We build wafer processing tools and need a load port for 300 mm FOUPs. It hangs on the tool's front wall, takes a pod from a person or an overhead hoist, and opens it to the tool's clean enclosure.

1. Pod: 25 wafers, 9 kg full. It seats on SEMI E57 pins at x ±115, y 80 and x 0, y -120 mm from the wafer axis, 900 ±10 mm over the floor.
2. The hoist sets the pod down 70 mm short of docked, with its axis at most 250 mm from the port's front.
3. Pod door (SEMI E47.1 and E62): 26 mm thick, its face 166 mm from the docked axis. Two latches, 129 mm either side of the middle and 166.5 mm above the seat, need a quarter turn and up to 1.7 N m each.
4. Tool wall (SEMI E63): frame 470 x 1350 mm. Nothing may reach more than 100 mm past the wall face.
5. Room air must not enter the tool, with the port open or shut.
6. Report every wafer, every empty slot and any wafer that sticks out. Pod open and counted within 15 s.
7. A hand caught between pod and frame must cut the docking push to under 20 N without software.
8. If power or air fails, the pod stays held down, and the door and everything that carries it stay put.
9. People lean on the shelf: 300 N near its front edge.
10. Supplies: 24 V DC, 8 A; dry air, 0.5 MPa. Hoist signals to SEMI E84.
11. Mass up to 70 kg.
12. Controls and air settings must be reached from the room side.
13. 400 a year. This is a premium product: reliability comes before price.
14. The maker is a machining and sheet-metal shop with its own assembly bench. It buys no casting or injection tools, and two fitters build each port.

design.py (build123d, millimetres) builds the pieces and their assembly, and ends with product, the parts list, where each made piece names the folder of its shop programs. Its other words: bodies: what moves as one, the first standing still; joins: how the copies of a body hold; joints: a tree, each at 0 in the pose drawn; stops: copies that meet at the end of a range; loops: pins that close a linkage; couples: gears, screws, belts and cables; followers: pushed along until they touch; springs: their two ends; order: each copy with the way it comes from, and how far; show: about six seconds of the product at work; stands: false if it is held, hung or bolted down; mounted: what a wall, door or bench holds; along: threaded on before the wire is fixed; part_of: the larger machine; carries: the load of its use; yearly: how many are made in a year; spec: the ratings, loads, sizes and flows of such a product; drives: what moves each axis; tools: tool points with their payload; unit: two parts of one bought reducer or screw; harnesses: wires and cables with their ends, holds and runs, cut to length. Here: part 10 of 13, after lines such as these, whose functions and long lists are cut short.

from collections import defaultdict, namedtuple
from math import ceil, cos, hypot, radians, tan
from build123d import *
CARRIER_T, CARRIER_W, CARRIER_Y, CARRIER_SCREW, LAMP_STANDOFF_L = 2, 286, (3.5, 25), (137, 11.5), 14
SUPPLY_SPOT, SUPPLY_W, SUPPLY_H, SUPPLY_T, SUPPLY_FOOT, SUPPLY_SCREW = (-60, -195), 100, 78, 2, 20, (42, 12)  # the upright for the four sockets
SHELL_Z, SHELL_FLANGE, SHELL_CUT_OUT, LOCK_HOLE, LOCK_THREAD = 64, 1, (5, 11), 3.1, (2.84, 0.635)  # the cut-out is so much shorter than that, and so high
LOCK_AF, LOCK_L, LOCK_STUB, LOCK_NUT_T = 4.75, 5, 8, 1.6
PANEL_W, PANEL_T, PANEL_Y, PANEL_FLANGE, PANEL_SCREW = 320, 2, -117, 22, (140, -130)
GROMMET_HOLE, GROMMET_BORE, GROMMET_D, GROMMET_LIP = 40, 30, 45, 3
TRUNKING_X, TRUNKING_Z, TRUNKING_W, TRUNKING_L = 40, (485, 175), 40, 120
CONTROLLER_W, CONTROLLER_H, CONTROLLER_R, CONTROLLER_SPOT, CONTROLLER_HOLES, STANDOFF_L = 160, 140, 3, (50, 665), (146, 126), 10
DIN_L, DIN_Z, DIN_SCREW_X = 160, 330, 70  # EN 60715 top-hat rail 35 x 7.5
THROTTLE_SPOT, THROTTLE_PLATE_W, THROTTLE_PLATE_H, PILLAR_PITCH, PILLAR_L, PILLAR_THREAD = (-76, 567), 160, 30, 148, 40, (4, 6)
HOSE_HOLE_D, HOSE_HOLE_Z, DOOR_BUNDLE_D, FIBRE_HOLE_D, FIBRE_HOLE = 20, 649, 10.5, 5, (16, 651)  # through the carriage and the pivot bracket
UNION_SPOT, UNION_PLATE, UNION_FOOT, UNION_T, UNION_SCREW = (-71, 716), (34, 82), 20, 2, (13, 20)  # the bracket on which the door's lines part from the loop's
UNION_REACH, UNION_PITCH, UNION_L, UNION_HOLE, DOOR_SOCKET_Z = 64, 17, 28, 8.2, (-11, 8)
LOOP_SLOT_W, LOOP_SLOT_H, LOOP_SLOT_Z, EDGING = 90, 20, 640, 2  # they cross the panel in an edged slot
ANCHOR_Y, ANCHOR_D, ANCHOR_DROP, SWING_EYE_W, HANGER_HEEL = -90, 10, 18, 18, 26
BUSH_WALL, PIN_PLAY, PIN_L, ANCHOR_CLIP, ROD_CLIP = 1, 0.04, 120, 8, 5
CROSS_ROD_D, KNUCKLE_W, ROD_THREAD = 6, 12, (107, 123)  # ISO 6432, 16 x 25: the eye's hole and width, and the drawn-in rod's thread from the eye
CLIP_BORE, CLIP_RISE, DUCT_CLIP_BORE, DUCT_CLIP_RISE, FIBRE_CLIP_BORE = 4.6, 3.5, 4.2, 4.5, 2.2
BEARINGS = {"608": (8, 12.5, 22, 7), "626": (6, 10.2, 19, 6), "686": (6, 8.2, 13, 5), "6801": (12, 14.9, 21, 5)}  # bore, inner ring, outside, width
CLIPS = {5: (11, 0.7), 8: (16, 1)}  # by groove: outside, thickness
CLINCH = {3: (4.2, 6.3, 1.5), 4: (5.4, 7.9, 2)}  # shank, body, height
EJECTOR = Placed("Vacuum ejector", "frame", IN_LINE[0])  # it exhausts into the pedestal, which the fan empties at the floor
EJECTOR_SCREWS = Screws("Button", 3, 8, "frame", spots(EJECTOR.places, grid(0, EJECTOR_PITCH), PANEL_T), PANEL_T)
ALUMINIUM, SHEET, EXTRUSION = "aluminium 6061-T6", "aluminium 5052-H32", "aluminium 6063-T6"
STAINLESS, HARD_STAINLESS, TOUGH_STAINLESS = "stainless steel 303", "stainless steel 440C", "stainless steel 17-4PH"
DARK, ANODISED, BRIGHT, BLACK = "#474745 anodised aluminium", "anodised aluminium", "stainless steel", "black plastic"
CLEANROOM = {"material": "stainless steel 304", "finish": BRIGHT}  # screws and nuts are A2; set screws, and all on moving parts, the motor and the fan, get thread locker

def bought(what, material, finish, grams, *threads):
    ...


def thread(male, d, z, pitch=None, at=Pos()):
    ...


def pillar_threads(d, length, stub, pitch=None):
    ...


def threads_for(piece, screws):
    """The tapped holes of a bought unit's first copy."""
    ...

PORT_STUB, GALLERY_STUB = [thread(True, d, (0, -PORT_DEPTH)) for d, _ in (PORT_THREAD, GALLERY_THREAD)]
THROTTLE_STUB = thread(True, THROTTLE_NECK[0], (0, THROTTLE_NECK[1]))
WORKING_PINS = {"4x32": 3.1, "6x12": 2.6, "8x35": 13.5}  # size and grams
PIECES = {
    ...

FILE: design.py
    "Supply fitting": bought("push-in swivel elbow M7, tube 6", STAINLESS, BRIGHT, 10, GALLERY_STUB),
    "Exhaust throttle": bought("in-line one-way flow control for a panel, tube 4", "PBT-GF30", "light grey plastic", 9, THROTTLE_STUB),
    "Latch reducer": bought("in-line pressure reducer, 0.42 MPa, with return flow control, for a panel, tube 4", "PBT-GF30", "light grey plastic", 12, THROTTLE_STUB),
    "Pillar": bought(f"hexagon pillar M4 x {PILLAR_L}, male and female", "brass C360", "nickel", 14, *pillar_threads(PILLAR_THREAD[0], PILLAR_L, PILLAR_THREAD[1])),
    "Port plug": bought("blanking plug M5 with seal", STAINLESS, BRIGHT, 2, PORT_STUB),
    "Gallery plug": bought("blanking plug M7 with seal", STAINLESS, BRIGHT, 3, GALLERY_STUB),
    "Silencer": bought("silencer M7", "sintered bronze", "bronze", 5, GALLERY_STUB),
    "Shut-off valve": bought("lockable 3/2 hand valve, venting, push-in 6, 1 MPa", "PBT-GF30", "red plastic", 40),
    "Solenoid valve": bought("5/3 double solenoid valve, centre closed, 10 wide, 24 V 0.4 W, with gasket", ALUMINIUM, "light grey plastic", 58),
    "Ejector valve": bought("5/2 double solenoid valve, 10 wide, 24 V 0.4 W, with gasket", ALUMINIUM, "light grey plastic", 55),
    "Balancing valve": bought("5/3 double solenoid valve, centre pressurised, 10 wide, 24 V 0.4 W, with gasket", ALUMINIUM, "light grey plastic", 58),
    "Lock valve": bought("5/3 double solenoid valve, centre exhausted, 10 wide, 24 V 0.4 W, with gasket", ALUMINIUM, "light grey plastic", 58),
    "Filter regulator": bought("filter regulator 0.1 to 0.7 MPa with gauge, pressure switch and push-in elbows", ALUMINIUM, "light grey paint", 260),
    "Vacuum ejector": bought("in-line vacuum ejector, nozzle 0.7, with silencer and vacuum switch 24 V", "PBT-GF30", "light grey plastic", 25, *threads_for(EJECTOR, EJECTOR_SCREWS)),
    "Vacuum tee": bought("push-in tee, tube 4, with two fixing holes", "PBT-GF30", "light grey plastic", 6),
    "Air inlet": bought("bulkhead push-in union M16, tube 6", STAINLESS, BRIGHT, 35, thread(True, 16, (-SUPPLY_T, 9), 1.5)),
    "Power inlet": bought("round panel connector M16, 3 poles, 24 V 10 A", "brass C360", "nickel", 30, thread(True, 16, (-SUPPLY_T, 9), 1.5)),
    "Panel nut M16": bought("panel nut M16 x 1.5", "brass C360", "nickel", 9, thread(False, 16, (0, 5), 1.5)),
    "Hoist socket": bought("D connector, 25 poles", "steel DC01", "nickel", 12),
    "Host socket": bought("D connector, 9 poles", "steel DC01", "nickel", 6),
    "Screw lock": bought("female screw lock 4-40 UNC for D connectors", "brass C360", "nickel", 1, *pillar_threads(LOCK_THREAD[0], LOCK_L, LOCK_STUB, LOCK_THREAD[1])),
    "Screw lock nut": bought("small hexagon nut 4-40 UNC", "brass C360", "nickel", 0.2, thread(False, LOCK_THREAD[0], (0, LOCK_NUT_T), LOCK_THREAD[1])),
    "Cover switch": bought("interlock plunger switch 24 V 3 A", "PBT-GF30", BLACK, 9),
    "Servo drive": bought("servo drive 24 V 10 A with brake output and braking resistor", ALUMINIUM, "black paint", 280),
    "DIN rail": bought(f"top-hat rail EN 60715 35 x 7.5, {DIN_L} long", "steel DC01", "zinc steel", 62),
    "Circuit breaker": bought("circuit breaker and isolator, 1 pole, 24 V DC 8 A, with rail clip", "PA6 V0", "light grey plastic", 115),
    "Stop relay": bought("safety relay 24 V 8 A, with rail clip", "PA6 V0", "yellow plastic", 170),
    "Terminal": bought("terminal block 2.5 mm2, with bridge and rail clip", "PA6 V0", "grey plastic", 8),
    "Earth terminal": bought("earth terminal block 2.5 mm2, with rail clip", "PA6 V0", "green plastic", 12),
    "End bracket": bought("end bracket for top-hat rail, with rail clip", "PA6 V0", "grey plastic", 6),
    "Wiring duct": bought(f"slotted wiring duct {TRUNKING_W} x {TRUNKING_W} with lid, self-adhesive, {TRUNKING_L} long", "PVC", "grey plastic", 34),
    "Grommet": bought(f"open grommet, hole {GROMMET_HOLE}, bore {GROMMET_BORE}, for sheet of {PANEL_T}", "rubber EPDM", "black rubber", 6),
    "Slot grommet": bought(f"oblong grommet, slot {LOOP_SLOT_W} x {LOOP_SLOT_H}, for sheet of {PANEL_T}", "rubber EPDM", "black rubber", 4),
    "Split grommet": bought(f"slit plug grommet, hole {HOSE_HOLE_D}, bore {DOOR_BUNDLE_D}", "rubber EPDM", "black rubber", 4),
    "Fibre grommet": bought(f"slit plug grommet, hole {FIBRE_HOLE_D}, bore {FIBRE_CLIP_BORE}", "rubber EPDM", "black rubber", 0.3),
    "Bulkhead union": bought("miniature bulkhead push-in union M8 x 1, tube 4", STAINLESS, BRIGHT, 7, thread(True, 8, (-UNION_T, UNION_L / 2), 1)),
    "Door socket": bought("panel socket M8 with solder cups, 4 poles, 30 V 3 A", "brass C360", "nickel", 5, thread(True, 8, (-UNION_T, DOOR_SOCKET_Z[1]), 1)),
    "Tie mount": bought("cable tie mount for an M3 screw, ties to 3.6 wide", "PA6", BLACK, 0.4),
    "Cable clip": bought(f"self-adhesive cable clip, bore {CLIP_BORE}", "PA6", "white plastic", 0.3),
    "Duct clip": bought(f"self-adhesive wire saddle, bore {DUCT_CLIP_BORE}", "PA6", "white plastic", 0.4),
    "Fibre clip": bought("self-adhesive saddle clip for two fibres of 1.2", "PA6", BLACK, 0.2),
    "Earth lug": bought("crimp ring lug M5, 0.5 to 1.5 mm2", "copper", "tin", 2),
    "Serrated washer": bought("serrated washer 5.3 (DIN 6798 A)", "stainless steel 304", BRIGHT, 0.4),
    "Bond lug": bought("crimp ring lug M3, 0.5 to 1.5 mm2", "copper", "tin", 1.5),
    "Bond washer": bought("serrated washer 3.2 (DIN 6798 A)", "stainless steel 304", BRIGHT, 0.1),
    "Anchor bush": bought(f"dry-running polymer plain bush {ANCHOR_D} x {ANCHOR_D + 2 * BUSH_WALL} x {SWING_EYE_W}", "PEEK", BLACK, 0.9),
    "Knuckle bush": bought(f"dry-running polymer plain bush {CROSS_ROD_D} x {CROSS_ROD_D + 2 * BUSH_WALL} x {KNUCKLE_W}", "PEEK", BLACK, 0.3),
    "Shim ring": bought("shim ring 12 x 15 x 1", "stainless steel 304", BRIGHT, 0.5),
    "End washer": bought("large washer 5.3 x 15 x 1.2 (ISO 7093)", "stainless steel 304", BRIGHT, 1.5),
    "Bearing lock nut": bought("bearing lock nut M8 x 1 with locking insert", "steel C45", "blackened steel", 4, thread(False, 8, (0, 5.5), 1)),
    **{f"Thin nut {size}": {"bought": f"ISO4035 {size}", **CLEANROOM} for size in ("M4", "M6", "M8x1")},
    **{f"Nut {size}": {"bought": f"ISO4032 {size}", **CLEANROOM} for size in ("M3", "M4", "M10")},
    "Washer M4": {"bought": "ISO7089 M4", **CLEANROOM},
    "Flush stud M3x20": {"bought": "STUD M3x20", "finish": "blackened steel"},
    **{f"Standoff M3x{length}": {"bought": f"STANDOFF M3x{length}"} for length in (STANDOFF_L, LAMP_STANDOFF_L)},
    "O-ring 11x1.5": {"bought": "ORING 11x1.5"},
    **{f"Clinch nut M{d}": {"bought": f"CLINCH M{d}"} for d in CLINCH},
    **{f"E-clip {groove}": {"bought": f"DIN6799 {groove}"} for groove in CLIPS},
    **{f"Bearing {size} {ring}": {"bought": f"BEARING {size}"} for size in BEARINGS for ring in ("inner", "outer")},
    **{name: {"bought": f"ISO2338 {name.split()[-1]}"} for name in ("Dowel 2.5x12", "Dowel 4x10", "Dowel 5x16")},
    **{f"Dowel {size}": bought(f"hardened and ground pin {size} (ISO 8734)", "bearing steel 100Cr6", "steel", grams) for size, grams in WORKING_PINS.items()},
